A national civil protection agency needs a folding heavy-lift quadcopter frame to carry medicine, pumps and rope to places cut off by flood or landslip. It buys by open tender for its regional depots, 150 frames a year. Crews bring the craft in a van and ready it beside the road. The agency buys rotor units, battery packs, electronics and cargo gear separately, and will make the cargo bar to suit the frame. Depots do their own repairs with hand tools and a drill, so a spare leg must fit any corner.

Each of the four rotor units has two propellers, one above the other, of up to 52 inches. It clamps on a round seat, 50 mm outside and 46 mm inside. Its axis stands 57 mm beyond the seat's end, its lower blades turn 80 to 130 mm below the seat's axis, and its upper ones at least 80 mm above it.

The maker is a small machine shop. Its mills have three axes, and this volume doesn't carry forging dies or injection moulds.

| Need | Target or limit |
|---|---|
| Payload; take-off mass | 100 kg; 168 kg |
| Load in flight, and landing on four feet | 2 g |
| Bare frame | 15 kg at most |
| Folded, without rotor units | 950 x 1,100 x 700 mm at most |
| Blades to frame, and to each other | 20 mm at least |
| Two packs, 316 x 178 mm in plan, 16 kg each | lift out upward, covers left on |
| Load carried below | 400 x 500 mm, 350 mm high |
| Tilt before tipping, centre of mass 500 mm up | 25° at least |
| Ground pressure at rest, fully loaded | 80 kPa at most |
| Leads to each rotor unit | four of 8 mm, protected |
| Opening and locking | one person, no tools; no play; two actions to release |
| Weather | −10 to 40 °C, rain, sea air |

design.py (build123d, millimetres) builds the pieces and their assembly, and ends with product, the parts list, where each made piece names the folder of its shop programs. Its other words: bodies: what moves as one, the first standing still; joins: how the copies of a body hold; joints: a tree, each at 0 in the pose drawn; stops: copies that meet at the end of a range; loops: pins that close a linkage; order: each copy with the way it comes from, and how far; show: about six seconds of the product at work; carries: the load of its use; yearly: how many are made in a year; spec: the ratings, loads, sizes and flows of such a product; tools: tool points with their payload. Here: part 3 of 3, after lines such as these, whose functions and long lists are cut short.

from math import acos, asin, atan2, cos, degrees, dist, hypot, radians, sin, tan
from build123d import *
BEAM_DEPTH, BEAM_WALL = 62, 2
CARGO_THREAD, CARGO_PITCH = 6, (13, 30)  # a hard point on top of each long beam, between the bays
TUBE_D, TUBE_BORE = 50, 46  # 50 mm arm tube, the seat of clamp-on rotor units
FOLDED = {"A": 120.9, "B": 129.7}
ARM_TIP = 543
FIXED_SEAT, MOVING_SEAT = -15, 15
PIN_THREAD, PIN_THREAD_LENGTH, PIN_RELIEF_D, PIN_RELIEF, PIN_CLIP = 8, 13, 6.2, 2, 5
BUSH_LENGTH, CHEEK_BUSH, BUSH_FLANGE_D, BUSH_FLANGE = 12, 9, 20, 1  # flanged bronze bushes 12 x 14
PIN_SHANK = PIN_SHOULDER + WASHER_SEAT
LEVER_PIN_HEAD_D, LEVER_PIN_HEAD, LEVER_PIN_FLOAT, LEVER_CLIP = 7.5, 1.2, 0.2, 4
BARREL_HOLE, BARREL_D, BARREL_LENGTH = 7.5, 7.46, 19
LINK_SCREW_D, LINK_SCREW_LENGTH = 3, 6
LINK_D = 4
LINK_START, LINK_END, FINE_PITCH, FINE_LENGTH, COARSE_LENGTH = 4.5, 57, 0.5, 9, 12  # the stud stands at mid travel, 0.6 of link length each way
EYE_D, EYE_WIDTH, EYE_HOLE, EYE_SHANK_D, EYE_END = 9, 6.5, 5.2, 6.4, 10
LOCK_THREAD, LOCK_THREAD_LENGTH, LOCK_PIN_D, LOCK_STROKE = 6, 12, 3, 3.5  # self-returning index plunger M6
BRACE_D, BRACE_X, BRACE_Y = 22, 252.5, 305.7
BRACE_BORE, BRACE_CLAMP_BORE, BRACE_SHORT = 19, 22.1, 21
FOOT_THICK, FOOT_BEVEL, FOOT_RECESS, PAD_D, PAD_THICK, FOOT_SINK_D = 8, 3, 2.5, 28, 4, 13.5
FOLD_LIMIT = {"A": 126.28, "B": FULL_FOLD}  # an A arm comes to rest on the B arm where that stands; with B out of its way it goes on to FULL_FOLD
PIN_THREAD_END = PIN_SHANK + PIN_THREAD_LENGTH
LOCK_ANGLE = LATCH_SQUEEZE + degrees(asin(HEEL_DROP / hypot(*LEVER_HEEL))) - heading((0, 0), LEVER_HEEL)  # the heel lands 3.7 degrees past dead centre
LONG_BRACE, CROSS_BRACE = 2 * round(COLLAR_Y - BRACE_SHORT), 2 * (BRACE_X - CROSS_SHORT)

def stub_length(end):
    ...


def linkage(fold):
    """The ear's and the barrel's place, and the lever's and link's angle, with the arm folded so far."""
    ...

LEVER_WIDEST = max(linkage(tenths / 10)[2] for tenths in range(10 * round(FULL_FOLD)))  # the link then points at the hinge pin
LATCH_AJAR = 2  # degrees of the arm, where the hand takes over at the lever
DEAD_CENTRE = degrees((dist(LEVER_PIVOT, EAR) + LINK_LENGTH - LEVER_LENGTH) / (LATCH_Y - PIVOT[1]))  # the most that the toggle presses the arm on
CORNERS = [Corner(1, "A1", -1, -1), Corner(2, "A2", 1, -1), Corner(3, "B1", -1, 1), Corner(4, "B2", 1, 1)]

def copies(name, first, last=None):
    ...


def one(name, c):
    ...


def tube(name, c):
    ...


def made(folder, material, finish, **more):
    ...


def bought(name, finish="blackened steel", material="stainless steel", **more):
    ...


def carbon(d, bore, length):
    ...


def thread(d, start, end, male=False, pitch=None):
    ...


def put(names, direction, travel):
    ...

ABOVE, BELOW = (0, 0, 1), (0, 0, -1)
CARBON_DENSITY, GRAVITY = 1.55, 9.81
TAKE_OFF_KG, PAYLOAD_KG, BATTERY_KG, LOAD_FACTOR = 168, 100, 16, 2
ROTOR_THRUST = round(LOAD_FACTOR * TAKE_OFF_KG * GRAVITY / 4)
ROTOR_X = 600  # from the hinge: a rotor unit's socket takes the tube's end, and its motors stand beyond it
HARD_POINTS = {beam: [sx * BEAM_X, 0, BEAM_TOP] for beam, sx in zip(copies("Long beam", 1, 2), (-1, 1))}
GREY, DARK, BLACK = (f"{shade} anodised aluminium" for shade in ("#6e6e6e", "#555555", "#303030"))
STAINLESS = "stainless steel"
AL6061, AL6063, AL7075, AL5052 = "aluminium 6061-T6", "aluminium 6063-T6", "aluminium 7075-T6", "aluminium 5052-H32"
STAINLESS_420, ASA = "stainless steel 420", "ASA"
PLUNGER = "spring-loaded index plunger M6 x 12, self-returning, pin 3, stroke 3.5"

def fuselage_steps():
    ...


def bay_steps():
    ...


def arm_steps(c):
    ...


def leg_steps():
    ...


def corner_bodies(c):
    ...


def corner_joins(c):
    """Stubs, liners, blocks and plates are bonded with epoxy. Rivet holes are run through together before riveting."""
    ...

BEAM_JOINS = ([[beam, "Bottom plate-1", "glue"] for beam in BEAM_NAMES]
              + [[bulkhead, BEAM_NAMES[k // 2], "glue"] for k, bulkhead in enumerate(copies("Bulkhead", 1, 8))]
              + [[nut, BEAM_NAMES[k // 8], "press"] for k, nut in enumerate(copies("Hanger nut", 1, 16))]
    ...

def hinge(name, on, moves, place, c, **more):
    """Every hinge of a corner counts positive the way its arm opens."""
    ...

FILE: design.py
def corner_joints(c):
    outer = f"fold A{c.name[1]}"
    # the lever meets nothing at its widest: it turns back there as the arm goes on opening, and ends with its heel on the sleeve
    lever_range = [linkage(FOLD_LIMIT[c.end])[2] - c.lever_angle, LEVER_WIDEST - c.lever_angle]
    clear = {f"lock {c.name}": LOCK_STROKE, **({outer: FOLDED["A"] - 30} if c.end == "B" else {})}
    return [hinge("fold", "frame", "arm", c.pivot, c, range=[c.fold - FOLD_LIMIT[c.end], c.fold + DEAD_CENTRE], after=clear,
                  holds_by=[f"Hinge bush-{2 * c.number - 1}", one("Fixed hinge half", c)]),
            hinge("lever", "frame", "lever", c.lever, c, range=lever_range, after=clear),
            hinge("toggle", f"lever {c.name}", "link", c.barrel, c),
            {"name": f"lock {c.name}", "type": "slide", "on": f"lever {c.name}", "moves": f"lock {c.name}", "at": list(c.plunger.position),
             "axis": [0, 0, 1], "range": [0, LOCK_STROKE], "holds_by": [one("Lock pin", c), one("Lock body", c)]}]


def corner_stops(c):
    halves = [one("Moving hinge half", c), one("Fixed hinge half", c)]
    folded = halves if c.end == "B" else [tube("Arm tube", c), f"Arm tube B-{c.name[1]}"]
    return [{"joint": f"fold {c.name}", "at": at, "between": pair} for at, pair in ((c.fold, halves), (c.fold - FOLD_LIMIT[c.end], folded))]

# Sold as a bare frame: rotor units, packs, boards and leads are the buyer's, so no axis is driven.
# The leads' way runs from each end bay past the corner pin through stub, tongue and arm, and from end to end inside the long beams.
# Each arm takes a coaxial pair of rotors, of 52 inches at most, at ROTOR_X; to clear the leg, the lower one turns no more than 130 under the arm's axis.
# The packs are strapped down through the trays' slots.
# Bolts through tubes are drawn up snug, and their nuts lock them.
product = {
    "name": "Folding heavy-lift quadcopter frame",
    "yearly": 150,
    "pieces": {
        "Bottom plate": made("bottom_plate", AL6061, GREY),
        "Long beam": made("long_beam", AL6063, GREY),
        "End beam": made("end_beam", AL6063, GREY),
        "Bulkhead": made("bulkhead", AL6061, GREY),
        "Corner block": made("corner_block", AL6061, BLACK),
        "Corner pin": made("corner_pin", AL7075, BLACK),
        "Upper plate": made("upper_plate", AL6061, GREY),
        "Side cover": made("side_cover", AL5052, DARK),
        "Bay hanger": made("bay_hanger", AL5052, DARK),
        "Tray strip": made("tray_strip", AL6061, GREY),
        "Tray": made("tray", AL6061, GREY),
        "Hood A": made("hood_a", ASA, "#b4b4b4 plastic"),
        "Hood B": made("hood_b", ASA, "#b4b4b4 plastic"),
        "Tube liner": made("tube_liner", AL6061, BLACK),
        "Fixed hinge half": made("fixed_half", AL7075, DARK),
        "Moving hinge half": made("moving_half", AL7075, DARK),
        "Hinge pin": made("hinge_pin", STAINLESS_420, STAINLESS, threads=[thread(PIN_THREAD, (0, 0, PIN_SHANK + PIN_RELIEF), (0, 0, PIN_THREAD_END), True)]),
        "Latch lever": made("latch_lever", AL7075, GREY),
        "Latch lever left": made("latch_lever_left", AL7075, GREY),
        "Latch link": made("latch_link", STAINLESS_420, "blackened steel", threads=[thread(LINK_D, (LINK_START, 0, 0), (LINK_START + FINE_LENGTH, 0, 0), True, FINE_PITCH),
                                                                                  thread(LINK_D, (LINK_END - COARSE_LENGTH, 0, 0), (LINK_END, 0, 0), True)]),
        "Link eye": made("link_eye", STAINLESS_420, "blackened steel", threads=[thread(LINK_D, (EYE_HOLE / 2, 0, 0), (EYE_END, 0, 0), pitch=FINE_PITCH)]),
        "Barrel pin": made("barrel_pin", STAINLESS_420, "blackened steel", threads=[thread(LINK_D, (-BARREL_D / 2, 0, 0), (BARREL_D / 2, 0, 0)),
                                                                                  thread(LINK_SCREW_D, (0, 0, LINK_D / 2), (0, 0, BARREL_LENGTH / 2))]),
        "Ear pin": made("ear_pin", STAINLESS_420, "blackened steel"),
        "Lever pin": made("lever_pin", STAINLESS_420, "blackened steel"),
        "Leg socket left": made("leg_socket_left", AL6061, DARK),
        "Leg socket right": made("leg_socket_right", AL6061, DARK),
        "Leg": made("leg", AL6061, BLACK),
        "Leg collar": made("leg_collar", AL6061, DARK),
        "Brace tee": made("brace_tee", AL6061, DARK),
        "Foot cup": made("foot_cup", AL6061, DARK),
        "Foot plate": made("foot_plate", AL6061, GREY),
        **{f"Stub tube {end}": carbon(TUBE_D, TUBE_BORE, stub_length(end)) for end in "AB"},
        **{f"Arm tube {end}": carbon(TUBE_D, TUBE_BORE, ARM_TIP - MOVING_SEAT) for end in "AB"},
        "Long brace": carbon(BRACE_D, BRACE_BORE, LONG_BRACE),
        "Cross brace": carbon(BRACE_D, BRACE_BORE, CROSS_BRACE),
        "Standoff": bought("round aluminium standoff M4 x 60, female both ends", "aluminium", material="aluminium", grams=5,
                           threads=[thread(4, (0, 0, 0), (0, 0, 14)), thread(4, (0, 0, BEAM_DEPTH - BEAM_WALL), (0, 0, BEAM_DEPTH - BEAM_WALL - 14))]),
        "Plate rivet": bought("blind rivet ISO 15983 4.8 x 12", STAINLESS, grams=1.9, set=True),
        "Collar rivet": bought("blind rivet ISO 15983 4.8 x 10", STAINLESS, grams=1.7, set=True),
        **{name: bought("blind rivet ISO 15983 3 x 12", STAINLESS, grams=0.7, set=True) for name in ("Stub rivet", "Arm rivet")},
        # screws that go into tapped holes and clinch nuts have a nylon locking patch, which their standard names leave out
        **{name: bought("ISO7380 M3x8") for name in ("Edge screw", "Strip screw")},
        "Tray screw": bought("ISO7380 M3x8", STAINLESS),
        **{name: bought("ISO7380 M4x12") for name in ("Lower screw", "Upper screw", "Hood screw")},
        "Hanger screw": bought("ISO7380 M4x8"),
        "Flange screw": bought("ISO4762 M4x16"),
        **{name: bought("CLINCH M4", STAINLESS) for name in ("Hanger nut", "Hood nut")},
        "Cargo nut": bought(f"CLINCH M{CARGO_THREAD}", STAINLESS),
        # class 10.9, drawn up with a torque driver to 1.6 N m over the patch's drag (2 kN) and no further: the sleeve's wall is thin, and its slit stays open
        **{name: bought("ISO4762 M4x16 10.9", "zinc flake steel", material="bolt steel 23MnB4") for name in ("Stub clamp screw", "Arm clamp screw")},
        "Link screw": bought(f"ISO4026 M{LINK_SCREW_D}x{LINK_SCREW_LENGTH}"),
        "Collar screw": bought("ISO4762 M3x10"),
        "Tee screw": bought("ISO4762 M3x10", STAINLESS),
        "Brace bolt": bought("ISO7380 M3x35", STAINLESS),
        "Brace nut": bought("ISO10511 M3", STAINLESS),
        "Leg bolt": bought("ISO4762 M5x45"),
        "Leg nut": bought("ISO7040 M5"),
        "Foot screw": bought("ISO10642 M6x16"),
        "Foot pad": bought(f"FOOT {PAD_D}x{PAD_THICK}", "black rubber", material="rubber"),
        "Hinge bush": bought(f"flanged plain bush 12 x 14 x {BUSH_LENGTH}, solid bronze CuSn12", "bronze", material="bronze", grams=6),
        "Cheek bush": bought(f"flanged plain bush 12 x 14 x {CHEEK_BUSH}, solid bronze CuSn12", "bronze", material="bronze", grams=5),
        "Disc spring": bought("disc spring DIN 2093 23 x 12.2 x 1.25", STAINLESS, material="stainless spring steel 301", grams=3),
        "Hinge washer": bought("ISO7089 M8", STAINLESS),
        "Hinge nut": bought("ISO7040 M8", STAINLESS),
        "Lock nut": bought("ISO4035 M6", STAINLESS),
        "Lever clip": bought(f"DIN6799 {LEVER_CLIP}"),
        "Hinge clip": bought(f"DIN6799 {PIN_CLIP}"),
        "Lock body": bought(PLUNGER, STAINLESS, grams=2.5, threads=[thread(LOCK_THREAD, (0, 0, 0), (0, 0, LOCK_THREAD_LENGTH), True)]),
        "Lock pin": bought(PLUNGER, "black plastic", grams=2),
        "Oval grommet": bought("oval membrane grommet 22 x 10", "black rubber", material="rubber EPDM", grams=1),
        "Round grommet": bought("membrane grommet 20", "black rubber", material="rubber EPDM", grams=1),
    },
    "bodies": {"frame": ["Bottom plate-1"], **{name: members for c in CORNERS for name, members in corner_bodies(c).items()}},
    "joins": BEAM_JOINS + [join for c in CORNERS for join in corner_joins(c)],
    "joints": [joint for c in CORNERS for joint in corner_joints(c)],
    "loops": [{"between": [f"link {c.name}", f"arm {c.name}"], "at": list(c.link.position), "axis": [0, 0, 1]} for c in CORNERS],
    "stops": [stop for c in CORNERS for stop in corner_stops(c)],
    "order": [*fuselage_steps(), *bay_steps(), *[step for c in CORNERS[::-1] for step in arm_steps(c)], *leg_steps(),
              put(["Hood A-1", "Hood B-1"], ABOVE, 10), put(copies("Hood screw", 1, 8), ABOVE, 60)],
    "show": [{"move": {f"fold {c.name}": c.fold - LATCH_AJAR for c in CORNERS[:2]}, "seconds": 2},
             {"move": {f"fold {c.name}": c.fold - LATCH_AJAR for c in CORNERS[2:]}, "seconds": 2},
             {"move": {f"lock {c.name}": LOCK_STROKE for c in CORNERS}, "seconds": 0.4},
             {"move": {f"lever {c.name}": LOCK_ANGLE - c.lever_angle for c in CORNERS}, "seconds": 1.2},
             {"move": {f"lock {c.name}": 0 for c in CORNERS}, "seconds": 0.4}],
    # the two hard points share the payload: the buyer's winch or hook bar lies across each beam's two walls, and four M6 hold it there
    "tools": [{"on": beam, "at": at, "payload_kg": PAYLOAD_KG / len(HARD_POINTS)} for beam, at in HARD_POINTS.items()],
    "carries": [{"on": list(HARD_POINTS), "newtons": round(PAYLOAD_KG * GRAVITY)},
                *[{"on": [tray], "newtons": round(BATTERY_KG * GRAVITY)} for tray in copies("Tray", 1, 2)]],
    "spec": {"grams": 13000,
             "size": [850, 980, None],
             "loads": [
                 # in flight: each open arm's thrust, where its rotors stand, as it reaches stub, corner and beams
                 *[{"on": one("Fixed hinge half", c), "newtons": ROTOR_THRUST, "way": list(ABOVE), "at": list((c.fixed * Pos(ROTOR_X, 0)).position)} for c in CORNERS],
                 *[{"on": beam, "newtons": round(LOAD_FACTOR * PAYLOAD_KG * GRAVITY / len(HARD_POINTS)), "way": list(BELOW), "at": at} for beam, at in HARD_POINTS.items()],
                 *[{"on": tube("Arm tube", c), "newtons": ROTOR_THRUST, "way": list(ABOVE), "at": list((c.moving * Pos(ROTOR_X, 0)).position)} for c in CORNERS[::2]]]},
}
